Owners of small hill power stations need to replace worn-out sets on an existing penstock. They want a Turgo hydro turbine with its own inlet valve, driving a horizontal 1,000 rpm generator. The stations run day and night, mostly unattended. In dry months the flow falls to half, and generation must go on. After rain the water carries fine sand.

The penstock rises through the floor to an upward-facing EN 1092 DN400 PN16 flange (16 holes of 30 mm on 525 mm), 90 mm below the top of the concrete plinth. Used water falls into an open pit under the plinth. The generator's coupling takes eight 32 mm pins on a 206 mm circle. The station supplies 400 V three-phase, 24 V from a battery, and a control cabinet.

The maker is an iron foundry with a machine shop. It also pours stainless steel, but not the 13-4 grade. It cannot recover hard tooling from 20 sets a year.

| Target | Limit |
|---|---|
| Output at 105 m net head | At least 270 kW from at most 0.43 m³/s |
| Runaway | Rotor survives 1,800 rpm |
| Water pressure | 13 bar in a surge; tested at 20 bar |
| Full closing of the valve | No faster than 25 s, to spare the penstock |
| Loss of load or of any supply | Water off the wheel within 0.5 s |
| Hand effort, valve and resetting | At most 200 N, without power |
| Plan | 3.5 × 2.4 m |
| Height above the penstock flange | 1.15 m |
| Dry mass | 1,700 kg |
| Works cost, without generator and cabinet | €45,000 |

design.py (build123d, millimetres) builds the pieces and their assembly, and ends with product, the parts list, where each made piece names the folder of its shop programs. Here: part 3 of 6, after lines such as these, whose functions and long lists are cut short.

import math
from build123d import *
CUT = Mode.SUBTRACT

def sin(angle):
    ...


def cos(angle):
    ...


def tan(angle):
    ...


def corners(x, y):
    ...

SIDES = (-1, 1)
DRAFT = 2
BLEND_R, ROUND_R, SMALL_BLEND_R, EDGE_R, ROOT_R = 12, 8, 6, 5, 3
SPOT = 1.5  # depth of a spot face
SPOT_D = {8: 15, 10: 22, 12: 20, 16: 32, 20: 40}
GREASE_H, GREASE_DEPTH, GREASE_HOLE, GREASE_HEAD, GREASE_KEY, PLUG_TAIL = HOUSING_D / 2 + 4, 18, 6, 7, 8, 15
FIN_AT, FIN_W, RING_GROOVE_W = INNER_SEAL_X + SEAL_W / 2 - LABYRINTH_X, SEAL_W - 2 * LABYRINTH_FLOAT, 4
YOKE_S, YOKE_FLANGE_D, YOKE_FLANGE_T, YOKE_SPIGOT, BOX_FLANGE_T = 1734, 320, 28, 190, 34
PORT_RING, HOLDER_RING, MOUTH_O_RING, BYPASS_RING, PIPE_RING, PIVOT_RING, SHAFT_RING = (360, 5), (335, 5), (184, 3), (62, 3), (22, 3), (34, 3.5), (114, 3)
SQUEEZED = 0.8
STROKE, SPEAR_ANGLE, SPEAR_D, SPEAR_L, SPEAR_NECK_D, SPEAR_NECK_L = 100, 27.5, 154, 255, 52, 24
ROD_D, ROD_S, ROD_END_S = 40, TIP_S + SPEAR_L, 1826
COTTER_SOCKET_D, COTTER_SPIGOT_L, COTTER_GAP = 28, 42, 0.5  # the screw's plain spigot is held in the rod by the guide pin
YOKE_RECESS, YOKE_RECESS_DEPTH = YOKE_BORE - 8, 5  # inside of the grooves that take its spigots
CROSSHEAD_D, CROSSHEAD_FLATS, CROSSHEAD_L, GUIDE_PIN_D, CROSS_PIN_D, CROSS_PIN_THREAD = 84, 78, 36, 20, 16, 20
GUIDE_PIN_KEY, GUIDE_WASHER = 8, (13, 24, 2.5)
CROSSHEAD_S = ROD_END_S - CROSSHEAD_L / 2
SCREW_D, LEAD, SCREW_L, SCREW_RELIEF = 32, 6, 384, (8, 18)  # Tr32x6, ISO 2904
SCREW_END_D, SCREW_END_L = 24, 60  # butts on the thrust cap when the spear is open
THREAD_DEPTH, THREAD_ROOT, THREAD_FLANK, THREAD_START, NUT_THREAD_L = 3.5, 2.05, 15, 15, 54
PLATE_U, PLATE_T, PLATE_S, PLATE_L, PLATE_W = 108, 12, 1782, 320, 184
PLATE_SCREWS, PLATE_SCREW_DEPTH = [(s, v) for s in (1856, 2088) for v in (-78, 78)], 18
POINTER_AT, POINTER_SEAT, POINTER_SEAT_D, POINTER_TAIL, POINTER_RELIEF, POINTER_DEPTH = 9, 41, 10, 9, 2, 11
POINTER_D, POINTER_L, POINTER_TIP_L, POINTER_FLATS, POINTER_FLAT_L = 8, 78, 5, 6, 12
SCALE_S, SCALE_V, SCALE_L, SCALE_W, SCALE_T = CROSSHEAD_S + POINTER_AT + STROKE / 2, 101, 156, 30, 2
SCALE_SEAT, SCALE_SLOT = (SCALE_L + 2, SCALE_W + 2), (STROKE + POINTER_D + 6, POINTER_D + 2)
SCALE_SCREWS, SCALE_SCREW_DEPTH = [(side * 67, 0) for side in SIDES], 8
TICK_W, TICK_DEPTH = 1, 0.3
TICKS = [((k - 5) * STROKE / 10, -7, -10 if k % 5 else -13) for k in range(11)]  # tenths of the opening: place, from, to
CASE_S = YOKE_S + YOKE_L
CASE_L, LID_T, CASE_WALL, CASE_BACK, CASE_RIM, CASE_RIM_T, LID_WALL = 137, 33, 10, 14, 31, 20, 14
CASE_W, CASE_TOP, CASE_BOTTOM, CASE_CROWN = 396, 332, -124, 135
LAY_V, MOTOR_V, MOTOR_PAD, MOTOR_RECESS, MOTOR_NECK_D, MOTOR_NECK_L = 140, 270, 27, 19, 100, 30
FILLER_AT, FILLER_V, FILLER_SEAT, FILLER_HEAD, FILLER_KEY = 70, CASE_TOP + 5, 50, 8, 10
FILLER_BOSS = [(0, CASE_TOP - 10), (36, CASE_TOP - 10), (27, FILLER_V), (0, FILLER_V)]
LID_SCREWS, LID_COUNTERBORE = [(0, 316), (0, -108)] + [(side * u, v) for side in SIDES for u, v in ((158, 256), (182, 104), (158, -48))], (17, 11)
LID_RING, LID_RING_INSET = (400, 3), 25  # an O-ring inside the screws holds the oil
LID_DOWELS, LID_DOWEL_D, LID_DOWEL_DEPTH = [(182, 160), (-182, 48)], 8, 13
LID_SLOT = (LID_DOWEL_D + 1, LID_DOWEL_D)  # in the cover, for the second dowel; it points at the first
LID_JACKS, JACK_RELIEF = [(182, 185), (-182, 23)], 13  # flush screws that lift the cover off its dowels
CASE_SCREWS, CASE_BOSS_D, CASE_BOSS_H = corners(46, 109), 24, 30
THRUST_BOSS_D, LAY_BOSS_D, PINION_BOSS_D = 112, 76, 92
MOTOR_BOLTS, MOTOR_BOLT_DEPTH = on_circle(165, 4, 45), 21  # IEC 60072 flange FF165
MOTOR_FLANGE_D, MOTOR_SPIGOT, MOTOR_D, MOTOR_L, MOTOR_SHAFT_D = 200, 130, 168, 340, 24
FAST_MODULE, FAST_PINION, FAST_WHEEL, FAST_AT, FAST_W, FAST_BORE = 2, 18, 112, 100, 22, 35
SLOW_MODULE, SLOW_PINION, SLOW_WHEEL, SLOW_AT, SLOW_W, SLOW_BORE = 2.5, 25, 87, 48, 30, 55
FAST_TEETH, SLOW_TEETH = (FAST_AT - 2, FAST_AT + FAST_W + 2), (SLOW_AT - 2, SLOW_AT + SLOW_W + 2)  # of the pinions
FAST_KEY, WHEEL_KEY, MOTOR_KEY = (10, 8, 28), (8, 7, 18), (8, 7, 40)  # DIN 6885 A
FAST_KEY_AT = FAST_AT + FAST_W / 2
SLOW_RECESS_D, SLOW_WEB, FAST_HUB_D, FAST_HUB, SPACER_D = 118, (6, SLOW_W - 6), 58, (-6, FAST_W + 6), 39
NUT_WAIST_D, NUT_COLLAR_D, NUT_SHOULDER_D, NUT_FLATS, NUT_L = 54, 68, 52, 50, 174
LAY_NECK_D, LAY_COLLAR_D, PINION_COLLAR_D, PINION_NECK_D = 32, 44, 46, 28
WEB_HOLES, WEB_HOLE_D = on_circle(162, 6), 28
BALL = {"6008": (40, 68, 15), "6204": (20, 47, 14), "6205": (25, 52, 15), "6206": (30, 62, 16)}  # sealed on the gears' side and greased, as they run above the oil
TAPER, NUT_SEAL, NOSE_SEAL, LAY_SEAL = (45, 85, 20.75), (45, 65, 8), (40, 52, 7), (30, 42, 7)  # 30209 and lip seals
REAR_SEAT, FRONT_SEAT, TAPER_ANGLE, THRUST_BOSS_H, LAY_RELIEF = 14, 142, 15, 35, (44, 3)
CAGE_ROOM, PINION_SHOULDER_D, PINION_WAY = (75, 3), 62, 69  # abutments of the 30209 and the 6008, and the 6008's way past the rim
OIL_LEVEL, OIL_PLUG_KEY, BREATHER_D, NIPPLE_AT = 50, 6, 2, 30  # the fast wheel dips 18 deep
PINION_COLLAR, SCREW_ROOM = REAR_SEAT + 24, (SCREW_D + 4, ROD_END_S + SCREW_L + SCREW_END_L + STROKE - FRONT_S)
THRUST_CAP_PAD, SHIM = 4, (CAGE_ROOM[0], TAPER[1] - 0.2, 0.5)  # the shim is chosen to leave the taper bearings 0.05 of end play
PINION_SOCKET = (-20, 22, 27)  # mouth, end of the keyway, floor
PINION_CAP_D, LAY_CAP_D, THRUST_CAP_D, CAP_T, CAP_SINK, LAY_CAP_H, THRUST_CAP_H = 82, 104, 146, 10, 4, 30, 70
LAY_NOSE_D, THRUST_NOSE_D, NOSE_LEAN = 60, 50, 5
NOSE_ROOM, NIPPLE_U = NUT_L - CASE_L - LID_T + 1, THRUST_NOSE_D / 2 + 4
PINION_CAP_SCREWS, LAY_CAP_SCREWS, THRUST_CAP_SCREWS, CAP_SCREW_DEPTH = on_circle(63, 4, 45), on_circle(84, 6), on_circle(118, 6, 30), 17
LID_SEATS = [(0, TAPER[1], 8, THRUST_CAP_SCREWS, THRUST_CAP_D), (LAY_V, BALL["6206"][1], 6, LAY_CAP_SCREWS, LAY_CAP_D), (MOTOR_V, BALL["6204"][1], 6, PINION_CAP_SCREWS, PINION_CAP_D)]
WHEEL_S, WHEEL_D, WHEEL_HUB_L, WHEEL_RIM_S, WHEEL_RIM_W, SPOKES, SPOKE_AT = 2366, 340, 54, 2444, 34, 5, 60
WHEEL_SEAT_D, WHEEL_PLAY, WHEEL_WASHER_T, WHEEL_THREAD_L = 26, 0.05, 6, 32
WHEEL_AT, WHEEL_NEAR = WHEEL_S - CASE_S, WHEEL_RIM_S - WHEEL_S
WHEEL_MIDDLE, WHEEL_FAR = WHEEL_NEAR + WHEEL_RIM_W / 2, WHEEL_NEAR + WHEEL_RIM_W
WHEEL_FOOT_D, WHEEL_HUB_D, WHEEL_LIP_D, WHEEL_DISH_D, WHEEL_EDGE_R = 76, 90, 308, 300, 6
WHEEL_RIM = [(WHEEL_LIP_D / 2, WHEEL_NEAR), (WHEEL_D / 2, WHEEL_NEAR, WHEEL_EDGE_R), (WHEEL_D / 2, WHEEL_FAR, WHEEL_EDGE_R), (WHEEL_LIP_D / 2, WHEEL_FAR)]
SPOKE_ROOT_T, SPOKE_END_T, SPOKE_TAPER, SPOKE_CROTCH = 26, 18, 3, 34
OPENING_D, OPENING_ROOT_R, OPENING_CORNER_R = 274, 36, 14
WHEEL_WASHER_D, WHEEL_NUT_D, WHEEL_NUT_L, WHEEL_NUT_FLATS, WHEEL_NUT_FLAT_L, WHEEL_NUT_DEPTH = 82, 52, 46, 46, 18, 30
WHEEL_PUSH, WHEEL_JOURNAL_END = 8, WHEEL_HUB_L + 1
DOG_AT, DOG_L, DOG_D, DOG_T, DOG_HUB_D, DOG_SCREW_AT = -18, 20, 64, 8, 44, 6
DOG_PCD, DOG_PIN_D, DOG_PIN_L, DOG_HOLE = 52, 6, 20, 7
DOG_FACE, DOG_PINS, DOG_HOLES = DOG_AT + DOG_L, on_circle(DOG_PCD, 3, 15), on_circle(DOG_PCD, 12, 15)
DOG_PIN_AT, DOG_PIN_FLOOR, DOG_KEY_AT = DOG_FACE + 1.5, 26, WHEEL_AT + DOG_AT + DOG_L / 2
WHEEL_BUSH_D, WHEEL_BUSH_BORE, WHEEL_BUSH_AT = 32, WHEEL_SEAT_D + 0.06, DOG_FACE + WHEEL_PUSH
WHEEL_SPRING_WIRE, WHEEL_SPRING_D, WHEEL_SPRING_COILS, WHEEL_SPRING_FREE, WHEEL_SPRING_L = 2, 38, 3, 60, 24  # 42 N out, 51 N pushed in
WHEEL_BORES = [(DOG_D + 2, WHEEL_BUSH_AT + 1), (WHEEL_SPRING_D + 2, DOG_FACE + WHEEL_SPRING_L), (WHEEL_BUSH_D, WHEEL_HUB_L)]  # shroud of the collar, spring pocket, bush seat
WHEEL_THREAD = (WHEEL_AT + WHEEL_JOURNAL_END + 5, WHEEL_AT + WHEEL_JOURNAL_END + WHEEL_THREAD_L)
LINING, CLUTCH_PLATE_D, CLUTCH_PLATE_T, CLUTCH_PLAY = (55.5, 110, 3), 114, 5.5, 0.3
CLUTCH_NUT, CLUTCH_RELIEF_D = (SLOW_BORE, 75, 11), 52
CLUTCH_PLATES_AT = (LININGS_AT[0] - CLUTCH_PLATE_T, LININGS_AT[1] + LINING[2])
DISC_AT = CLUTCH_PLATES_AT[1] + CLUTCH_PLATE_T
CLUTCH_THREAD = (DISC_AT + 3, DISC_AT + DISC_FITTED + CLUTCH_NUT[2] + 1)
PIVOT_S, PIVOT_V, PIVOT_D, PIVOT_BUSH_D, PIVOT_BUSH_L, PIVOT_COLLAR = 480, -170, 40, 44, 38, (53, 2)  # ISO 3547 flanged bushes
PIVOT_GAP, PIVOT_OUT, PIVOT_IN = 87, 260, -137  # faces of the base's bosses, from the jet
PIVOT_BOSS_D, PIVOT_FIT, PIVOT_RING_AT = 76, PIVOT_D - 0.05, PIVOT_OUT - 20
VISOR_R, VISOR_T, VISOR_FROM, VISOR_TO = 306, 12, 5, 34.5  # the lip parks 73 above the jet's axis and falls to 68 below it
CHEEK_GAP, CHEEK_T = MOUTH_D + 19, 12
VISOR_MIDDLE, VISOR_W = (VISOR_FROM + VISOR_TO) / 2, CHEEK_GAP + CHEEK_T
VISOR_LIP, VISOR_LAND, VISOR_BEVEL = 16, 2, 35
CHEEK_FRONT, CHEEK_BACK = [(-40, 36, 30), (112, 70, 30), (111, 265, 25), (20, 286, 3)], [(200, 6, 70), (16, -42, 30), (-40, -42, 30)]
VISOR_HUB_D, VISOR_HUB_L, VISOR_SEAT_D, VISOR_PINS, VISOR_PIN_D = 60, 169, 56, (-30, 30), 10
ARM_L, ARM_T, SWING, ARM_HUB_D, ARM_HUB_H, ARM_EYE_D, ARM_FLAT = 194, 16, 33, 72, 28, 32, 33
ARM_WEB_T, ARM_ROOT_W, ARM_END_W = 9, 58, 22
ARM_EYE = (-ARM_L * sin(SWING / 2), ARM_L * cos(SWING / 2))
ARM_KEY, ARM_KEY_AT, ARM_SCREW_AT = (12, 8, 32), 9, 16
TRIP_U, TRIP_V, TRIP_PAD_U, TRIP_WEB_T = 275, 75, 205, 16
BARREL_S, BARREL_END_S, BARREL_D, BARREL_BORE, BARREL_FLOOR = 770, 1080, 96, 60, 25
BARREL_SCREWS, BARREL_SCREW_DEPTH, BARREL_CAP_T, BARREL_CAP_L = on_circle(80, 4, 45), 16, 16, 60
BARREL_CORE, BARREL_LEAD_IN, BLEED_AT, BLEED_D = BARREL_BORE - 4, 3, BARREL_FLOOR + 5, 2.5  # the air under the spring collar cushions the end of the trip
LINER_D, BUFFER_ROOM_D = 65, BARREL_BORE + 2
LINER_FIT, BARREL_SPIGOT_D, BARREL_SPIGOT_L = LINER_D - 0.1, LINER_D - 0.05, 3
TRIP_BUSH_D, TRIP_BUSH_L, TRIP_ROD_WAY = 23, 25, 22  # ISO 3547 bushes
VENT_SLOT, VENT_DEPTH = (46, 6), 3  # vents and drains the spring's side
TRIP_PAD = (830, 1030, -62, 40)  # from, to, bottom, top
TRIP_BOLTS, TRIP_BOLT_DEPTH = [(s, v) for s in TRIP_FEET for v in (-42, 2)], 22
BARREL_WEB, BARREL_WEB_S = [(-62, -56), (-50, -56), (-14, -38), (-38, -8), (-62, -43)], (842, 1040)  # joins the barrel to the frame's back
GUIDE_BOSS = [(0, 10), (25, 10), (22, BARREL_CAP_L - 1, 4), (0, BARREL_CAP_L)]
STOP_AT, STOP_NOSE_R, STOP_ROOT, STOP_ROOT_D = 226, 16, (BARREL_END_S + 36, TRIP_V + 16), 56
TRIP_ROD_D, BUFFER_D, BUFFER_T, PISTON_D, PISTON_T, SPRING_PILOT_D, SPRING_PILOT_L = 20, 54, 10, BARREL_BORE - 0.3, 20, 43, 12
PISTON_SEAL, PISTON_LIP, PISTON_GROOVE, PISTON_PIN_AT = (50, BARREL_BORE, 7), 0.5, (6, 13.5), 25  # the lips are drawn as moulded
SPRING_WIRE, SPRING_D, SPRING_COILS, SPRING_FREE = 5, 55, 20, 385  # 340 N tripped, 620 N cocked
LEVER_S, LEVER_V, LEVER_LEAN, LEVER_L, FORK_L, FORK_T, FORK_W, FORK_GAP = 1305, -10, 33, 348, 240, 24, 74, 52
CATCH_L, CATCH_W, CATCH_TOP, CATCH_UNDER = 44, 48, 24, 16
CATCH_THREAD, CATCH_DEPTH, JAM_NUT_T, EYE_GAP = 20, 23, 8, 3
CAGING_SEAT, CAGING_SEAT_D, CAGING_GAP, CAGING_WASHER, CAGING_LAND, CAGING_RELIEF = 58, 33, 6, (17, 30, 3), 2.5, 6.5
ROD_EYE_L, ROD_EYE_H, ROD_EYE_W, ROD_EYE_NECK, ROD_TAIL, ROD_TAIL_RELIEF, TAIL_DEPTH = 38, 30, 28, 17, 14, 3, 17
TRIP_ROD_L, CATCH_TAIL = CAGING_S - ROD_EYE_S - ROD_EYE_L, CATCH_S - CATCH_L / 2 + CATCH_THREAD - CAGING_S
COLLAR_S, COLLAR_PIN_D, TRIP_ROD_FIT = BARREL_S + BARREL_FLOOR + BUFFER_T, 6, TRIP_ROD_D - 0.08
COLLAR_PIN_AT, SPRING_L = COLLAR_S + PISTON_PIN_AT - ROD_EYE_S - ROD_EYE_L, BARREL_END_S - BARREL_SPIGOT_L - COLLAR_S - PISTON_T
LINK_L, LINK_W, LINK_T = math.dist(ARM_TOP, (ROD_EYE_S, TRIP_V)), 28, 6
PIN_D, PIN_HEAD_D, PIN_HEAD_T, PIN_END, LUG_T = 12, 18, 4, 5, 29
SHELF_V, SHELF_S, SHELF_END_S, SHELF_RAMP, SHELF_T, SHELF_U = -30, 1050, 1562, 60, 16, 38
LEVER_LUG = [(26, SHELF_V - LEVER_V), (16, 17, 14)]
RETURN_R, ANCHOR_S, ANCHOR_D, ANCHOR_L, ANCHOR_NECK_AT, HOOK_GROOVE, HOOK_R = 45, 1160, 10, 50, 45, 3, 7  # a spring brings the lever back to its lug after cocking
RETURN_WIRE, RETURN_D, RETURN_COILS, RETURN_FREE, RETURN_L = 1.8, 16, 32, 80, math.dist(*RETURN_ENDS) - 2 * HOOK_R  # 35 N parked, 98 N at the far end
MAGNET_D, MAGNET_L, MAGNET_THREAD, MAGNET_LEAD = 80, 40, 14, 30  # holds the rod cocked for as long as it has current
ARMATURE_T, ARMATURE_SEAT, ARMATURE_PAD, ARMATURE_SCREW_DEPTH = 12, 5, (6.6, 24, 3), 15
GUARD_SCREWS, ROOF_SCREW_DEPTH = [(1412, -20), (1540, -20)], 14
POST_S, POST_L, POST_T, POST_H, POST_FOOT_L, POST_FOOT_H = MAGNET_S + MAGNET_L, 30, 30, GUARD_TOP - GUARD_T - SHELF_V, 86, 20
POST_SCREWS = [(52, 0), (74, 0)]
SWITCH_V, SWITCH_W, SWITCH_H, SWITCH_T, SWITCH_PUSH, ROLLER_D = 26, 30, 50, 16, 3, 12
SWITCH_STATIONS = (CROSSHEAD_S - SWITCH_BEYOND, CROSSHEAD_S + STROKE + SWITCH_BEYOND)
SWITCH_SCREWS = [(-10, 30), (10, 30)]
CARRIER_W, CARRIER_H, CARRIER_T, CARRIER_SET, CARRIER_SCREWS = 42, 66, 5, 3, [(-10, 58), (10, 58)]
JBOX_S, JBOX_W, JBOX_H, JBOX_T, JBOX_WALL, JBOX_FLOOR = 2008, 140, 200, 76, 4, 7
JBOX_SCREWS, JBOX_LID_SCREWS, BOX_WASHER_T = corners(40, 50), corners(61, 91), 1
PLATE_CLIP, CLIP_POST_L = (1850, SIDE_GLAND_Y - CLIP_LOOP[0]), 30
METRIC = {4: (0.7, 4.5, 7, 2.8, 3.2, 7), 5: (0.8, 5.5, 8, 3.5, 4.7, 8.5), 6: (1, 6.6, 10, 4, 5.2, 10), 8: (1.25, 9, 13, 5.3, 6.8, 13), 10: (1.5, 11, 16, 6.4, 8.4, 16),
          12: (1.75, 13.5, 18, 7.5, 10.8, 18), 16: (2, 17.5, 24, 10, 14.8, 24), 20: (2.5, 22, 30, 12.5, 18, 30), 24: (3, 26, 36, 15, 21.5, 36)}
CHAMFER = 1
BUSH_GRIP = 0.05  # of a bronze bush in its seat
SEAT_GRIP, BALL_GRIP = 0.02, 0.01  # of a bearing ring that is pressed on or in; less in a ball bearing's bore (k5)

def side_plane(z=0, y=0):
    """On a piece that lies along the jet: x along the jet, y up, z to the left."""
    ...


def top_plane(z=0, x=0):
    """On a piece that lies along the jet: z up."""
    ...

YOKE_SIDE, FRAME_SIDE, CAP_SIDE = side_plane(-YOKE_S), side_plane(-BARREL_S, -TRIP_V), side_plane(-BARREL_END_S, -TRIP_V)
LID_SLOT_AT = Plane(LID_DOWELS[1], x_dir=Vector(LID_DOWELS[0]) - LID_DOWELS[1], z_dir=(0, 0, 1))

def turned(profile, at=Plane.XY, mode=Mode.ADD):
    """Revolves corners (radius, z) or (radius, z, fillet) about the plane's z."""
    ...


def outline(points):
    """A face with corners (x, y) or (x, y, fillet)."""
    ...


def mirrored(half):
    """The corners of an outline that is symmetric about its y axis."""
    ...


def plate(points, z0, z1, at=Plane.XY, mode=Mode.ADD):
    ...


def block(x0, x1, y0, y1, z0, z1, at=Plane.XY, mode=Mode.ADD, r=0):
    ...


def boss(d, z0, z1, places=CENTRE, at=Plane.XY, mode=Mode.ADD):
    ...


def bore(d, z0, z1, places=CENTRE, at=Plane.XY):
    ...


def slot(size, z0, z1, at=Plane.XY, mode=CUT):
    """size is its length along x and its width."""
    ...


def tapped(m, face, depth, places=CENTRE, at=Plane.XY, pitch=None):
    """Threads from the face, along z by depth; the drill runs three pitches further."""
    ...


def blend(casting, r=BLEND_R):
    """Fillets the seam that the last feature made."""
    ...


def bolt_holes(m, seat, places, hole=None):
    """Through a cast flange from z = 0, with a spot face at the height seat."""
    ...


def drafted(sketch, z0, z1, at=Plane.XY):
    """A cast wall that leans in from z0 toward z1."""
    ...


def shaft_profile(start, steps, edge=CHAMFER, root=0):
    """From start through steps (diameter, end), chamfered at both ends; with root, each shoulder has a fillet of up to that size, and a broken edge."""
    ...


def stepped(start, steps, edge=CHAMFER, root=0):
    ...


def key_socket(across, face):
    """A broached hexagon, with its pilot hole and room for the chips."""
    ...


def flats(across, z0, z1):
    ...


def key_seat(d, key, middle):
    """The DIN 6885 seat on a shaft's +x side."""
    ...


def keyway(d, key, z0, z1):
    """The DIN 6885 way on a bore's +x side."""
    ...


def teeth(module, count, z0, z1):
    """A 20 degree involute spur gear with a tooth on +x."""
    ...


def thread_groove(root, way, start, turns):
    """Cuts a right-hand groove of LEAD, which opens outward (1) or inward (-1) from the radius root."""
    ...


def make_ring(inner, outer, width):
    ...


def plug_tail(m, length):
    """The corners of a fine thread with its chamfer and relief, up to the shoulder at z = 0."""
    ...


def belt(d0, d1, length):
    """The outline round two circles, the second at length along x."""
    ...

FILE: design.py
def make_opening_scale():
    with BuildPart() as strip:
        slot((SCALE_L, SCALE_W), 0, SCALE_T, mode=Mode.ADD)
        slot(SCALE_SLOT, 0, SCALE_T)
        bore(METRIC[4][1], 0, SCALE_T, SCALE_SCREWS)
        with BuildSketch(Plane.XY.offset(SCALE_T)):
            for x, y0, y1 in TICKS:
                SlotCenterPoint((x, (y0 + y1) / 2), (x, y0), TICK_W)
        extrude(amount=-TICK_DEPTH, mode=CUT)
    return strip.part


def make_pointer():
    with BuildPart() as pointer:
        stem = shaft_profile(-POINTER_TAIL, [(6, -POINTER_RELIEF), (4.4, 0), (POINTER_D, POINTER_L)], 0.6)
        turned([*stem[:-3], (POINTER_D / 2, POINTER_L - POINTER_TIP_L), (TICK_W / 2, POINTER_L), (0, POINTER_L)])
        flats(POINTER_FLATS, POINTER_L - POINTER_FLAT_L, POINTER_L)
    return pointer.part


def make_crosshead():
    with BuildPart() as head:
        stepped(-CROSSHEAD_L / 2, [(CROSSHEAD_D, CROSSHEAD_L / 2)], 3)
        flats(CROSSHEAD_FLATS, -CROSSHEAD_L, CROSSHEAD_L)
        bore(ROD_D, -CROSSHEAD_L, CROSSHEAD_L)
        bore(CROSS_PIN_D, -CROSSHEAD_D, CROSSHEAD_D, at=Plane.YZ)
        bore(POINTER_SEAT_D, POINTER_SEAT, CROSSHEAD_D, at=top_plane(POINTER_AT))
        tapped(6, POINTER_SEAT, -POINTER_DEPTH, at=top_plane(POINTER_AT))
    return head.part


def make_guide_pin():
    """The cotter of crosshead, rod and screw; it works the limit switches."""
    end = PLATE_U + PLATE_T + SWITCH_T + 2 - CROSSHEAD_FLATS / 2
    with BuildPart() as pin:
        stepped(-CROSSHEAD_FLATS - CROSS_PIN_THREAD, [(12, 1 - CROSSHEAD_FLATS), (9.4, 5 - CROSSHEAD_FLATS), (CROSS_PIN_D - 0.05, 0), (GUIDE_PIN_D, end)])
        key_socket(GUIDE_PIN_KEY, end)
    return pin.part


GUIDE_BOLTS = [(CROSSHEAD_S - s, v) for s, v in PLATE_SCREWS]
GUIDE_THREADS = {5: [(CROSSHEAD_S - s + x, SWITCH_V + y) for s in SWITCH_STATIONS for x, y in CARRIER_SCREWS],
                 6: [(CROSSHEAD_S - JBOX_S + x, y) for x, y in JBOX_SCREWS] + [(CROSSHEAD_S - PLATE_CLIP[0], PLATE_CLIP[1])]}


def guide_slot():
    return Pos(-STROKE / 2, 0) * SlotOverall(STROKE + GUIDE_PIN_D + 8, GUIDE_PIN_D + 0.1)


def make_guide_plate():
    """Keeps the spear from turning; x runs toward the runner from the shut guide pin."""
    way = guide_slot()
    with BuildPart() as guide:
        block(CROSSHEAD_S - PLATE_S - PLATE_L, CROSSHEAD_S - PLATE_S, -PLATE_W / 2, PLATE_W / 2, 0, PLATE_T, r=10)
        extrude(way, PLATE_T, mode=CUT)
        bore(METRIC[10][1], 0, PLATE_T, GUIDE_BOLTS)
        for m, places in GUIDE_THREADS.items():
            bore(m, 0, PLATE_T, places)
    return guide.part


def carrier_outline():
    with BuildSketch() as flat:
        RectangleRounded(CARRIER_W, CARRIER_H, EDGE_R, align=(Align.CENTER, Align.MIN))
        with Locations(*CARRIER_SCREWS):
            SlotCenterToCenter(2 * CARRIER_SET, METRIC[5][1], mode=CUT)
    return flat.sketch


def make_switch_carrier():
    """Its slots set where the switch stops the motor."""
    flat = carrier_outline()
    with BuildPart() as carrier:
        extrude(flat, CARRIER_T)
        bore(4, 0, CARRIER_T, SWITCH_SCREWS)
    return carrier.part


def screw_profile():
    return shaft_profile(-COTTER_SPIGOT_L, [(COTTER_SOCKET_D - 0.05, COTTER_GAP), (SCREW_D + 4, SCREW_RELIEF[0]), (SCREW_D - 2 * THREAD_DEPTH - 0.2, SCREW_RELIEF[1]), (SCREW_D, SCREW_L),
                                            (SCREW_END_D, SCREW_L + SCREW_END_L)], 2)


def make_spear_screw():
    with BuildPart() as screw:
        turned(screw_profile())
        bore(CROSS_PIN_D, -SCREW_D, SCREW_D, [(0, -CROSSHEAD_L / 2)], Plane.YZ)
        thread_groove(SCREW_D / 2 - THREAD_DEPTH, 1, THREAD_START, SCREW_L // LEAD - 1)
    return screw.part


NUT_THREAD_START = (ROD_END_S + THREAD_START + 0.75 * LEAD - CASE_S) % LEAD - LEAD


def drive_nut_blank():
    journal = TAPER[0] + SEAT_GRIP
    with BuildPart() as nut:
        stepped(0, [(journal, REAR_SEAT + TAPER[2]), (NUT_WAIST_D, SLOW_AT - 10), (NUT_COLLAR_D, CLUTCH_PLATES_AT[0]), (SLOW_BORE - 0.05, DISC_AT - 1), (CLUTCH_RELIEF_D, CLUTCH_THREAD[0]),
                    (SLOW_BORE, CLUTCH_THREAD[1]), (TAPER[0], FRONT_SEAT - 12), (NUT_SHOULDER_D, FRONT_SEAT), (journal, FRONT_SEAT + TAPER[2]), (NOSE_SEAL[0], NUT_L)])
        bore(SCREW_D - LEAD, 0, NUT_L)
        bore(SCREW_D + 2, NUT_THREAD_L, NUT_L)
    return nut.part


def make_drive_nut():
    with BuildPart() as nut:
        add(drive_nut_blank())
        flats(NUT_FLATS, CLUTCH_PLATES_AT[0], FRONT_SEAT)
        thread_groove(SCREW_D / 2 + 0.5, -1, NUT_THREAD_START, NUT_THREAD_L // LEAD + 2)
    return nut.part


def make_clutch_plate():
    """Turns with the drive nut by its two flats."""
    with BuildSketch() as eye:
        Circle((SLOW_BORE + CLUTCH_PLAY) / 2)
        Rectangle(NUT_FLATS + CLUTCH_PLAY, CLUTCH_PLATE_D, mode=Mode.INTERSECT)
    with BuildPart() as disc:
        boss(CLUTCH_PLATE_D, 0, CLUTCH_PLATE_T)
        extrude(eye.sketch, CLUTCH_PLATE_T, mode=CUT)
    return disc.part


def case_outline(inset):
    low, high = CASE_BOTTOM + CASE_CROWN, CASE_TOP - CASE_CROWN
    with BuildSketch() as oval:
        with Locations((0, low), (0, high)):
            Ellipse(CASE_W / 2 - inset, CASE_CROWN - inset)
        with Locations((0, (low + high) / 2)):
            Rectangle(CASE_W - 2 * inset, high - low)
    return oval.sketch


def case_room():
    """The room of the gears, round the bosses of the screws and bearings and their ribs."""
    rib = CASE_WALL / 2
    with BuildPart() as room:
        extrude(Plane.XY.offset(CASE_BACK) * case_outline(CASE_WALL), CASE_L - CASE_BACK - CASE_RIM_T)
        fillet(room.edges().group_by(Axis.Z)[0], EDGE_R)
        extrude(Plane.XY.offset(CASE_BACK) * case_outline(CASE_RIM), CASE_L)
        bore(CASE_BOSS_D, 0, CASE_BOSS_H, CASE_SCREWS)
        bore(THRUST_BOSS_D, 0, THRUST_BOSS_H)
        bore(LAY_BOSS_D, 0, CASE_BOSS_H, [(0, LAY_V)])
        bore(PINION_BOSS_D, 0, CASE_BOSS_H, [(0, MOTOR_V)])
        block(-rib, rib, 0, MOTOR_V, 0, CASE_BOSS_H - 2, mode=CUT)
        block(-CASE_W / 2, CASE_W / 2, LAY_V - rib, LAY_V + rib, 0, CASE_BOSS_H - 2, mode=CUT)
    return room.part


def gear_case_casting():
    pad = MOTOR_FLANGE_D / 2
    with BuildPart() as case:
        extrude(case_outline(0), CASE_L)
        fillet(case.edges().group_by(Axis.Z)[0], SMALL_BLEND_R)
        turned([(0, -MOTOR_PAD), (pad, -MOTOR_PAD), (pad, CASE_WALL, EDGE_R), (MOTOR_NECK_D / 2, MOTOR_NECK_L), (0, MOTOR_NECK_L)], Plane((0, MOTOR_V, 0), x_dir=(0, -1, 0)))
        blend(case, ROUND_R)
        turned(FILLER_BOSS, top_plane(FILLER_AT))
        blend(case, SMALL_BLEND_R)
        add(case_room(), mode=CUT)
    return case.part


def make_gear_case():
    lay, motor = [(0, LAY_V)], [(0, MOTOR_V)]
    with BuildPart() as case:
        add(gear_case_casting())
        bore(TAPER[1] - SEAT_GRIP, REAR_SEAT, THRUST_BOSS_H)
        bore(CAGE_ROOM[0], REAR_SEAT - CAGE_ROOM[1], REAR_SEAT)
        bore(NUT_SEAL[1], 0, REAR_SEAT)
        bore(BALL["6205"][1], REAR_SEAT, CASE_BOSS_H, lay)
        bore(LAY_RELIEF[0], REAR_SEAT - LAY_RELIEF[1], REAR_SEAT, lay)
        bore(BALL["6008"][1], REAR_SEAT, CASE_BOSS_H, motor)
        bore(PINION_SHOULDER_D, -MOTOR_PAD, REAR_SEAT, motor)
        bore(PINION_WAY, CASE_L - CASE_RIM_T, CASE_L, motor)
        bore(MOTOR_SPIGOT, -MOTOR_PAD, MOTOR_RECESS - MOTOR_PAD, motor)
        add(make_ring(YOKE_RECESS, YOKE_SPIGOT, YOKE_RECESS_DEPTH), mode=CUT)
        bore(12, 0, CASE_BOSS_H, CASE_SCREWS)
        tapped(10, -MOTOR_PAD, MOTOR_BOLT_DEPTH, [(u, MOTOR_V + v) for u, v in MOTOR_BOLTS])
        bore(10, CASE_L - CASE_RIM_T, CASE_L, LID_SCREWS)
        bore(LID_DOWEL_D, CASE_L - LID_DOWEL_DEPTH, CASE_L, LID_DOWELS)
        bore(24, CASE_TOP - 2 * CASE_WALL, FILLER_V, at=top_plane(FILLER_AT))
        bore(12, CASE_W / 2 - 2 * CASE_WALL, CASE_W / 2, [(OIL_LEVEL, FILLER_AT)], Plane.YZ)  # level plug
        bore(12, CASE_BOTTOM, CASE_BOTTOM + 2 * CASE_WALL, at=top_plane(FILLER_AT))  # drain plug
    return case.part


def lid_ring_groove():
    middle = case_outline(LID_RING_INSET).wire()
    return Face(middle.offset_2d(RING_GROOVE_W / 2), [middle.offset_2d(-RING_GROOVE_W / 2)])


def gear_cover_casting():
    with BuildPart() as cover:
        extrude(case_outline(0), LID_T)
        fillet(cover.edges().group_by(Axis.Z)[-1], 8)
        # Dished inside, with a boss for each bearing
        extrude(case_outline(CASE_RIM), LID_T - LID_WALL, mode=CUT)
        for v, *_, across in LID_SEATS:
            boss(across, 0, LID_T - LID_WALL, [(0, v)])
        block(-CASE_WALL / 2, CASE_WALL / 2, 0, MOTOR_V, 4, LID_T - LID_WALL)
    return cover.part


def make_gear_cover():
    """Bored straight through, so that it slides off over the bearings; the caps locate their outer rings."""
    groove = lid_ring_groove()
    with BuildPart() as cover:
        add(gear_cover_casting())
        for v, seat, m, screws, _ in LID_SEATS:
            turned([(0, 0), (seat / 2 + CHAMFER, 0), (seat / 2, CHAMFER), (seat / 2, LID_T), (0, LID_T)], Plane((0, v, 0)), CUT)
            tapped(m, LID_T, -CAP_SCREW_DEPTH, [(x, v + y) for x, y in screws])
        extrude(groove, SQUEEZED * LID_RING[1], dir=(0, 0, 1), mode=CUT)
        bore(METRIC[10][1], 0, LID_T, LID_SCREWS)
        bore(LID_COUNTERBORE[0], LID_T - LID_COUNTERBORE[1], LID_T, LID_SCREWS)
        bore(LID_DOWEL_D, 0, LID_DOWEL_DEPTH, LID_DOWELS[:1])
        slot(LID_SLOT, 0, LID_DOWEL_DEPTH, LID_SLOT_AT)
        bore(8, 0, LID_T, LID_JACKS)
        bore(METRIC[8][1], 0, JACK_RELIEF, LID_JACKS)
    return cover.part


def end_cap(d, bearing, m, screws, play, pad=0):
    """A cap whose spigot stands off the outer ring by play; pad thickens its middle."""
    spigot, seat = FRONT_SEAT + bearing[2] + play - CASE_L - LID_T, bearing[1] / 2 - 0.05
    turned([(0, -pad), (seat - 5, -pad), (seat - 5, spigot), (seat - 0.5, spigot), (seat, spigot + 0.5), (seat, 0), (d / 2, 0), (d / 2, CAP_T, 3), (0, CAP_T)])
    bore(METRIC[m][1], 0, CAP_T, screws)
    bore(METRIC[m][5] + 1, CAP_T - CAP_SINK, CAP_T, screws)


def cap_nose(d, height):
    turned([(0, CAP_T), (d / 2 + (height - CAP_T) * tan(NOSE_LEAN), CAP_T), (d / 2, height, EDGE_R), (0, height)])


def make_pinion_cap():
    with BuildPart() as cap:
        end_cap(PINION_CAP_D, BALL["6204"], 6, PINION_CAP_SCREWS, 0.2)
        bore(6, 0, CAP_T)  # grease hole
    return cap.part


def make_layshaft_cap():
    with BuildPart() as cap:
        end_cap(LAY_CAP_D, BALL["6206"], 6, LAY_CAP_SCREWS, 0.2)
        cap_nose(LAY_NOSE_D, LAY_CAP_H)
        bore(LAY_SEAL[0] + 1, 0, LAY_CAP_H)
        bore(LAY_SEAL[1], 0, LAY_SEAL[2])
    return cap.part


def make_thrust_cap():
    with BuildPart() as cap:
        end_cap(THRUST_CAP_D, TAPER, 8, THRUST_CAP_SCREWS, SHIM[2], THRUST_CAP_PAD)
        cap_nose(THRUST_NOSE_D, THRUST_CAP_H)
        bore(SCREW_ROOM[0], -THRUST_CAP_PAD, SCREW_ROOM[1])  # its floor stops the screw
        # A seal on the drive nut's nose keeps the oil from the screw, which is greased through a nipple with the spear open
        bore(NOSE_SEAL[1], -THRUST_CAP_PAD, NOSE_SEAL[2] - THRUST_CAP_PAD)
        bore(NOSE_SEAL[0] + 2, -THRUST_CAP_PAD, NOSE_ROOM)
        bore(6, 0, THRUST_NOSE_D, [(0, NIPPLE_AT)], Plane.YZ)
    return cap.part


def make_filler_plug():
    with BuildPart() as plug:
        turned([*plug_tail(24, PLUG_TAIL), (FILLER_SEAT / 2 - 1, 0), (FILLER_SEAT / 2 - 1, FILLER_HEAD / 2), (FILLER_SEAT / 4, FILLER_HEAD), (0, FILLER_HEAD)])
        key_socket(FILLER_KEY, FILLER_HEAD)
        bore(BREATHER_D, -PLUG_TAIL, 0)
    return plug.part


SLOW_GEAR = (SLOW_MODULE, SLOW_WHEEL, SLOW_W, SLOW_RECESS_D, SLOW_WEB, SLOW_BORE)

FAST_GEAR = (FAST_MODULE, FAST_WHEEL, FAST_W, FAST_HUB_D, FAST_HUB, FAST_BORE, FAST_KEY)


def gear_wheel(module, count, width, hub_d, hub, seat, key=None):
    """The faces of its middle, hub, stand out of the rim or lie within it."""
    with BuildPart() as wheel:
        teeth(module, count, 0, width)
        bore(hub_d, 0, width)
        boss(hub_d, *hub)
        bore(WEB_HOLE_D, 0, width, WEB_HOLES)
        bore(seat, *hub)
        if key:
            keyway(seat, key, *hub)
    return wheel.part


def make_slow_wheel():
    return gear_wheel(*SLOW_GEAR)


def make_fast_wheel():
    return gear_wheel(*FAST_GEAR)


def layshaft_blank(toothed):
    """toothed is the diameter where the pinion stands."""
    return shaft_profile(REAR_SEAT, [(BALL["6205"][0] + BALL_GRIP, REAR_SEAT + BALL["6205"][2]), (LAY_NECK_D, SLOW_TEETH[0]), (toothed, SLOW_TEETH[1]), (LAY_COLLAR_D, FAST_AT + FAST_HUB[0]),
                                     (FAST_BORE - 0.02, FAST_AT + FAST_HUB[1] - 1), (BALL["6206"][0] + BALL_GRIP, FRONT_SEAT + BALL["6206"][2]), (LAY_SEAL[0] - 0.05, WHEEL_AT + DOG_AT),
                                     (WHEEL_SEAT_D - WHEEL_PLAY, WHEEL_AT + WHEEL_JOURNAL_END), (16.4, WHEEL_THREAD[0]), (20, WHEEL_THREAD[1])])


def make_layshaft():
    with BuildPart() as shaft:
        turned(layshaft_blank(SLOW_MODULE * (SLOW_PINION - 4)))
        teeth(SLOW_MODULE, SLOW_PINION, *SLOW_TEETH)
        key_seat(FAST_BORE, FAST_KEY, FAST_KEY_AT)
        key_seat(WHEEL_SEAT_D, WHEEL_KEY, DOG_KEY_AT)
    return shaft.part


def make_layshaft_spacer():
    return make_ring(BALL["6206"][0] + 0.1, SPACER_D, FRONT_SEAT - FAST_AT - FAST_HUB[1])


def pinion_blank(toothed):
    rear, front = BALL["6008"], BALL["6204"]
    return shaft_profile(PINION_SOCKET[0], [(rear[0] - 1, REAR_SEAT), (rear[0] + BALL_GRIP, REAR_SEAT + rear[2]), (PINION_COLLAR_D, PINION_COLLAR), (PINION_NECK_D, FAST_TEETH[0]),
                                            (toothed, FAST_TEETH[1]), (PINION_NECK_D, FRONT_SEAT), (front[0] + BALL_GRIP, FRONT_SEAT + front[2])])


def make_motor_pinion():
    mouth, run_out, floor = PINION_SOCKET
    with BuildPart() as pinion:
        turned(pinion_blank(FAST_MODULE * (FAST_PINION - 3)))
        teeth(FAST_MODULE, FAST_PINION, *FAST_TEETH)
        bore(MOTOR_SHAFT_D + 0.02, mouth, floor)
        bore(MOTOR_SHAFT_D + MOTOR_KEY[0], run_out, floor)  # takes the broach's chips
        keyway(MOTOR_SHAFT_D, MOTOR_KEY, mouth, run_out)
    return pinion.part


def handwheel_casting():
    """A dish, opened between its spokes."""
    hub, dish, spread = WHEEL_HUB_D / 2, WHEEL_DISH_D / 2, 180 / SPOKES + SPOKE_TAPER
    with BuildSketch() as opening:
        add(outline([(SPOKE_CROTCH, 0, OPENING_ROOT_R), *[(SPOKE_CROTCH + dish, side * dish * tan(spread)) for side in SIDES]]))
        Circle(OPENING_D / 2, mode=Mode.INTERSECT)
        fillet([opening.vertices().sort_by(Axis.Y)[end] for end in (0, -1)], OPENING_CORNER_R)
    with BuildPart() as wheel:
        turned([(0, 0), (WHEEL_FOOT_D / 2, 0), (hub - 3, WHEEL_HUB_L - SPOKE_ROOT_T, BLEND_R), (dish, WHEEL_MIDDLE - SPOKE_END_T / 2, 3), *WHEEL_RIM,
                (dish, WHEEL_MIDDLE + SPOKE_END_T / 2, SMALL_BLEND_R), (hub, WHEEL_HUB_L), (0, WHEEL_HUB_L)], Plane.XY.rotated((0, 0, SPOKE_AT - 90)))
        with BuildSketch():
            with PolarLocations(0, SPOKES, SPOKE_AT - 90 + 180 / SPOKES):
                add(opening.sketch)
        extrude(amount=WHEEL_FAR, mode=CUT)
        blend(wheel, WHEEL_EDGE_R)
    return wheel.part


def make_handwheel():
    with BuildPart() as wheel:
        add(handwheel_casting())
        for d, floor in WHEEL_BORES:
            bore(d, 0, floor)
        bore(DOG_PIN_D, 0, DOG_PIN_FLOOR, DOG_PINS)
    return wheel.part


def make_handwheel_bush():
    """Greased; its ends stop the wheel on washer and collar."""
    length = WHEEL_JOURNAL_END - WHEEL_BUSH_AT
    with BuildPart() as bush:
        stepped(0, [(WHEEL_BUSH_D + BUSH_GRIP, length)], 0.5)
        bore(WHEEL_BUSH_BORE, 0, length)
    return bush.part


def make_handwheel_spring():
    return make_ring(WHEEL_SPRING_D - 2 * WHEEL_SPRING_WIRE, WHEEL_SPRING_D, WHEEL_SPRING_L)


def make_dog_collar():
    with BuildPart() as collar:
        stepped(0, [(DOG_HUB_D, DOG_L - DOG_T), (DOG_D, DOG_L)], 0.5)
        bore(WHEEL_SEAT_D, 0, DOG_L)
        keyway(WHEEL_SEAT_D, WHEEL_KEY, 0, DOG_L)
        bore(DOG_HOLE, 0, DOG_L, DOG_HOLES)
        bore(6, -DOG_HUB_D / 2, 0, [(0, DOG_SCREW_AT)], Plane.YZ)
    return collar.part


def make_handwheel_washer():
    with BuildPart() as washer:
        stepped(0, [(WHEEL_WASHER_D, WHEEL_WASHER_T)])
        bore(21, 0, WHEEL_WASHER_T)
    return washer.part


def make_handwheel_nut():
    with BuildPart() as nut:
        stepped(0, [(WHEEL_NUT_D, WHEEL_NUT_L)], 3)
        flats(WHEEL_NUT_FLATS, 0, WHEEL_NUT_FLAT_L)
        tapped(20, 0, WHEEL_NUT_DEPTH)
    return nut.part


# ---------------------------------------------------------------- deflector and trip unit
# Pieces that swing have z along their pivot, y up and x toward the runner.

def on_visor(radius, angle, beyond=0):
    """beyond is a way along the tangent."""
    return radius * sin(angle) + beyond * cos(angle), radius * cos(angle) - beyond * sin(angle)


def make_deflector():
    """The blade, rolled to the radius of its swing; x runs back from its straight lip, z away from the pivot."""
    sweep = VISOR_TO - VISOR_FROM
    inner, outer = ([on_visor(radius, angle) for angle in (0, sweep / 2, sweep)] for radius in (VISOR_R, VISOR_R + VISOR_T))
    heel = (VISOR_T - VISOR_LAND) / tan(VISOR_BEVEL) - VISOR_LIP
    with BuildPart() as blade:
        with BuildSketch(Plane((0, 0, -VISOR_R), x_dir=(1, 0, 0), z_dir=(0, -1, 0))):
            with BuildLine():
                ThreePointArc(*inner)
                Line(inner[2], outer[2])
                ThreePointArc(*outer[::-1])
                Polyline(outer[0], (heel, VISOR_R + VISOR_T), (-VISOR_LIP, VISOR_R + VISOR_LAND), (-VISOR_LIP, VISOR_R), inner[0])
            make_face()
        extrude(amount=VISOR_W / 2, both=True)
    return blade.part


def make_deflector_cheek():
    """Cranked to pass the mouth ring; the blade lies on its rim, which sets it concentric with the pivot."""
    rim = [(*on_visor(VISOR_R, VISOR_FROM, -4), 3), (*on_visor(VISOR_R / cos(VISOR_TO - VISOR_MIDDLE), VISOR_MIDDLE), VISOR_R), (*on_visor(VISOR_R, VISOR_TO, VISOR_LIP), 3)]
    with BuildPart() as cheek:
        plate([*CHEEK_FRONT, *rim, *CHEEK_BACK], 0, CHEEK_T)
        bore(VISOR_SEAT_D + 0.4, 0, CHEEK_T)
    return cheek.part


def make_deflector_hub():
    """Bored to size after the cheeks are welded on."""
    half = VISOR_HUB_L / 2
    with BuildPart() as hub:
        stepped(-half, [(VISOR_SEAT_D, -CHEEK_GAP / 2), (VISOR_HUB_D, CHEEK_GAP / 2), (VISOR_SEAT_D, half)], 0.5)
        bore(PIVOT_D, -half, half)
        bore(VISOR_PIN_D, -VISOR_HUB_D, VISOR_HUB_D, [(0, z) for z in VISOR_PINS], Plane.YZ)
    return hub.part


def make_deflector_shaft():
    groove, half = PIVOT_D - 2 * SQUEEZED * PIVOT_RING[1], 2.3
    with BuildPart() as shaft:
        stepped(-PIVOT_GAP - PIVOT_BUSH_L, [(PIVOT_FIT, PIVOT_RING_AT - half), (groove, PIVOT_RING_AT + half), (PIVOT_FIT, TRIP_U + ARM_HUB_H + 2)], 2)
        bore(VISOR_PIN_D, -PIVOT_D, PIVOT_D, [(0, z) for z in VISOR_PINS], Plane.YZ)
        key_seat(PIVOT_D, ARM_KEY, TRIP_U + ARM_KEY_AT)
    return shaft.part


def arm_casting(stock=0):
    """Hub and eye stand proud of the web; stock lies on their faces."""
    web, under = belt(ARM_ROOT_W, ARM_END_W, ARM_L).rotate(Axis.Z, 90 + SWING / 2), ARM_T / 2 + stock
    with BuildPart() as arm:
        extrude(web, ARM_WEB_T / 2, both=True)
        fillet(arm.faces().filter_by(Axis.Z).edges(), ARM_WEB_T / 2 - 0.2)
        for d, place, top, seam in ((ARM_HUB_D, (0, 0), ARM_HUB_H + stock, -1), (ARM_EYE_D, ARM_EYE, under, 1)):
            turned([(0, -under), (d / 2 - under * tan(DRAFT), -under), (d / 2, 0, ARM_T), (d / 2 - top * tan(DRAFT), top), (0, top)], Plane((*place, 0), x_dir=(0, seam, 0)))
            blend(arm, ROOT_R)
    return arm.part


def make_deflector_arm():
    with BuildPart() as arm:
        add(arm_casting())
        bore(PIVOT_D, -ARM_T / 2, ARM_HUB_H)
        keyway(PIVOT_D, ARM_KEY, -ARM_T / 2, ARM_HUB_H)
        bore(PIN_D, -ARM_T / 2, ARM_T / 2, [ARM_EYE])
        bore(8, -ARM_HUB_D / 2, 0, [(0, ARM_SCREW_AT)], Plane.YZ)
        block(-ARM_HUB_D, ARM_HUB_D, -ARM_HUB_D, -ARM_FLAT, -ARM_T / 2, ARM_HUB_H, mode=CUT)  # where the gate is milled off
    return arm.part


def make_link():
    with BuildPart() as link:
        with BuildSketch():
            SlotCenterPoint((-LINK_L / 2, 0), (0, 0), LINK_W)
        extrude(amount=LINK_T)
        bore(PIN_D, 0, LINK_T, [(0, 0), (-LINK_L, 0)])
    return link.part


def clevis_pin(grip, neck=()):
    """Grooved for a DIN 6799 clip, size 9."""
    with BuildPart() as pin:
        stepped(-PIN_HEAD_T, [(PIN_HEAD_D, 0), *neck, (PIN_D - 0.06, grip + 0.3), (9, grip + 1.45), (PIN_D - 0.06, grip + PIN_END)], 0.8)
    return pin.part


def make_link_pin():
    return clevis_pin(LUG_T)


def make_lever_pin():
    """Its neck takes the return spring's hook, or holds grease in the pivot."""
    return clevis_pin(FORK_W, [(PIN_D - 0.06, (FORK_W - HOOK_GROOVE) / 2), (PIN_D - 2, (FORK_W + HOOK_GROOVE) / 2)])


FRAME_PAD, BARREL_L = TRIP_U - TRIP_PAD_U, BARREL_END_S - BARREL_S
SHELF_SCREWS = [(0, BARREL_S - POST_S - s) for s, _ in POST_SCREWS]
SHELF_ANCHOR = [(0, BARREL_S - ANCHOR_S)]
LINER_AT = COLLAR_S - BARREL_S
LINER_L = BARREL_L - BARREL_SPIGOT_L - 0.5 - LINER_AT
BARREL_WAY = [(BUFFER_ROOM_D / 2, BARREL_FLOOR), (BUFFER_ROOM_D / 2, LINER_AT), (LINER_D / 2, LINER_AT), (LINER_D / 2, BARREL_L - 0.5), (LINER_D / 2 + 0.5, BARREL_L)]


def trip_frame_casting():
    """The spring barrel, and a shelf with the lever's lug; z along the trip rod from the barrel's closed end."""
    start, _, low, high = TRIP_PAD
    web, shelf = FRAME_PAD - TRIP_WEB_T - SPOT, SHELF_V - TRIP_V
    with BuildPart() as frame:
        plate([(start, low, BLEND_R), (SHELF_END_S, low, SMALL_BLEND_R), (SHELF_END_S, 0, SMALL_BLEND_R), (SHELF_S + SHELF_RAMP, 0, SHELF_RAMP / 2), (SHELF_S, high - 6, SHELF_RAMP / 2),
               (start, high - 6, BLEND_R)], web, FRAME_PAD, FRAME_SIDE)
        plate([(-FRAME_PAD, shelf), (SHELF_U, shelf, ROOT_R), (SHELF_U, shelf - SHELF_T, ROOT_R), (-FRAME_PAD, shelf - SHELF_T)], SHELF_S - BARREL_S, SHELF_END_S - BARREL_S)
        fillet(frame.edges(Select.NEW).filter_by_position(Axis.X, -web - 1, 1 - web).filter_by_position(Axis.Z, 0, POST_S - BARREL_S), EDGE_R)
        plate(mirrored(LEVER_LUG), 0.5 - FORK_GAP / 2, FORK_GAP / 2 - 0.5, side_plane(LEVER_S - BARREL_S, LEVER_V - TRIP_V))
        fillet(frame.edges(Select.LAST).filter_by(Axis.X).group_by(Axis.Y)[0], EDGE_R)
        plate(BARREL_WEB, *(s - BARREL_S for s in BARREL_WEB_S))
        turned([(0, 0), (BARREL_D / 2, 0, ROUND_R), (BARREL_D / 2, BARREL_L), (0, BARREL_L)])
        blend(frame, EDGE_R)
        bore(BARREL_CORE, BARREL_FLOOR + 3, BARREL_L)
    return frame.part


def make_trip_frame():
    with BuildPart() as frame:
        add(trip_frame_casting())
        turned([(0, BARREL_FLOOR), *BARREL_WAY, (0, BARREL_L)], mode=CUT)
        bore(TRIP_BUSH_D, 0, BARREL_FLOOR)
        bore(6, -BARREL_D / 2, 0, at=top_plane(BLEED_AT))
        tapped(8, BARREL_L, -BARREL_SCREW_DEPTH, BARREL_SCREWS)
        bore(PIN_D, -FORK_GAP / 2, FORK_GAP / 2, [(LEVER_S, LEVER_V)], FRAME_SIDE)
        bore(METRIC[12][1], FRAME_PAD - TRIP_WEB_T, FRAME_PAD, TRIP_BOLTS, FRAME_SIDE)
        bore(SPOT_D[12], FRAME_PAD - TRIP_WEB_T - SPOT, FRAME_PAD - TRIP_WEB_T, TRIP_BOLTS, FRAME_SIDE)
        bore(6, FRAME_PAD - TRIP_WEB_T - SPOT, FRAME_PAD, GUARD_SCREWS, FRAME_SIDE)
        bore(10, SHELF_V - TRIP_V, SHELF_V - TRIP_V - SHELF_T, SHELF_SCREWS, top_plane())
        bore(ANCHOR_D, SHELF_V - TRIP_V, SHELF_V - TRIP_V - SHELF_T, SHELF_ANCHOR, top_plane())
    return frame.part


def barrel_cap_casting():
    """Seats the spring; the lever is parked on its lug."""
    top, behind = BARREL_CAP_T + SPOT, FORK_T / 2 + STOP_NOSE_R
    stop = (LEVER_S - STOP_AT * sin(LEVER_LEAN) - behind * cos(LEVER_LEAN), LEVER_V + STOP_AT * cos(LEVER_LEAN) - behind * sin(LEVER_LEAN))
    rise = math.degrees(math.atan2(stop[1] - STOP_ROOT[1], stop[0] - STOP_ROOT[0]))
    side_view = Pos(*STOP_ROOT) * Rot(0, 0, rise) * belt(STOP_ROOT_D, 2 * STOP_NOSE_R, math.dist(STOP_ROOT, stop))
    with BuildPart() as lug:
        for side in SIDES:
            drafted(side_view, 0, side * (LUG_T / 2 - 1), CAP_SIDE)
        fillet(lug.faces().filter_by(Axis.X).edges(), ROOT_R)
    with BuildPart() as cap:
        plate([(-BARREL_D, 0), (BARREL_D, 0), (BARREL_D, top - 2), (0, top + 0.7, BARREL_D), (-BARREL_D, top - 2)], -BARREL_D, BARREL_D, Plane.XZ)
        boss(BARREL_D, 0, BARREL_CAP_L, mode=Mode.INTERSECT)
        turned(GUIDE_BOSS, Plane.XY.rotated((0, 0, -90)))
        blend(cap, EDGE_R)
        add(lug.part)
        blend(cap, ROOT_R)
    return cap.part


def make_barrel_cap():
    with BuildPart() as cap:
        add(barrel_cap_casting())
        boss(BARREL_SPIGOT_D, -BARREL_SPIGOT_L, 0)
        bore(TRIP_ROD_WAY, -BARREL_SPIGOT_L, 2 * BARREL_CAP_L)
        bore(CAGING_SEAT_D, CAGING_SEAT, 2 * BARREL_CAP_L)
        bore(TRIP_BUSH_D, -BARREL_SPIGOT_L, TRIP_BUSH_L - BARREL_SPIGOT_L)
        slot(VENT_SLOT, -BARREL_SPIGOT_L, VENT_DEPTH, Plane((0, -BARREL_D / 2, 0), x_dir=(0, 1, 0)))
        bolt_holes(8, BARREL_CAP_T, BARREL_SCREWS)
    return cap.part


def make_barrel_liner():
    inner, outer = BARREL_BORE / 2, LINER_FIT / 2
    with BuildPart() as liner:
        turned([(inner, 0), (outer, 0), (outer, LINER_L), (inner + BARREL_LEAD_IN * tan(20), LINER_L), (inner, LINER_L - BARREL_LEAD_IN)])
    return liner.part


def make_trip_rod():
    with BuildPart() as rod:
        stepped(-ROD_TAIL, [(12, -ROD_TAIL_RELIEF), (9.4, 0), (TRIP_ROD_FIT, TRIP_ROD_L), (16, TRIP_ROD_L + CAGING_LAND),
                            (13, TRIP_ROD_L + CAGING_RELIEF), (16, TRIP_ROD_L + CATCH_TAIL)], root=0.5)
        bore(COLLAR_PIN_D, -TRIP_ROD_D, TRIP_ROD_D, [(0, COLLAR_PIN_AT)], Plane.YZ)
    return rod.part


def make_spring_collar():
    """Seats the spring, and is the piston of the air cushion."""
    with BuildPart() as collar:
        stepped(0, [(PISTON_D, PISTON_GROOVE[0]), (PISTON_SEAL[0], PISTON_GROOVE[1]), (PISTON_D, PISTON_T), (SPRING_PILOT_D, PISTON_T + SPRING_PILOT_L)])
        bore(TRIP_ROD_D, 0, PISTON_T + SPRING_PILOT_L)
        bore(COLLAR_PIN_D, -BARREL_BORE, BARREL_BORE, [(0, PISTON_PIN_AT)], Plane.YZ)
    return collar.part


def make_buffer():
    return make_ring(TRIP_ROD_D + 1, BUFFER_D, BUFFER_T)


def make_trip_spring():
    return make_ring(SPRING_D - 2 * SPRING_WIRE, SPRING_D, SPRING_L)


def make_return_spring():
    return make_ring(RETURN_D - 2 * RETURN_WIRE, RETURN_D, RETURN_L)


def rod_eye_outline():
    half = ROD_EYE_H / 2
    return [(-ROD_EYE_L, -half), (half, -half, half - 1), (half, half, half - 1), (-ROD_EYE_L, half)]


def make_rod_eye():
    with BuildPart() as eye:
        plate(rod_eye_outline(), -ARM_T / 2, ARM_T / 2)
        block(-ROD_EYE_L, -ROD_EYE_NECK, -ROD_EYE_H / 2, ROD_EYE_H / 2, -ROD_EYE_W / 2, ROD_EYE_W / 2)
        bore(PIN_D, -ARM_T / 2, ARM_T / 2)
        tapped(12, -ROD_EYE_L, TAIL_DEPTH, at=Plane.YZ)
    return eye.part


def catch_outline():
    return [(x * CATCH_L / 2, CATCH_TOP if y > 0 else -CATCH_UNDER, 3) for x, y in corners(1, 1)]


def make_catch_block():
    """The fork's pins slide on its upright back, on each side of the rod, so that the lever pushes along the rod."""
    with BuildPart() as catch:
        plate(catch_outline(), -CATCH_W / 2, CATCH_W / 2)
        tapped(16, CATCH_L / 2, -CATCH_DEPTH, at=Plane.YZ)
        bore(6, -CATCH_L / 2, 0, at=Plane.YZ)
    return catch.part


def make_armature():
    """Tilts on a rubber pad to lie flat on the magnet; its zinc keeps it from sticking when the current is cut."""
    with BuildPart() as armature:
        stepped(0, [(MAGNET_D, ARMATURE_T)])
        bore(METRIC[6][1], 0, ARMATURE_T)
        bore(METRIC[6][5] + 1, ARMATURE_SEAT, ARMATURE_T)
    return armature.part
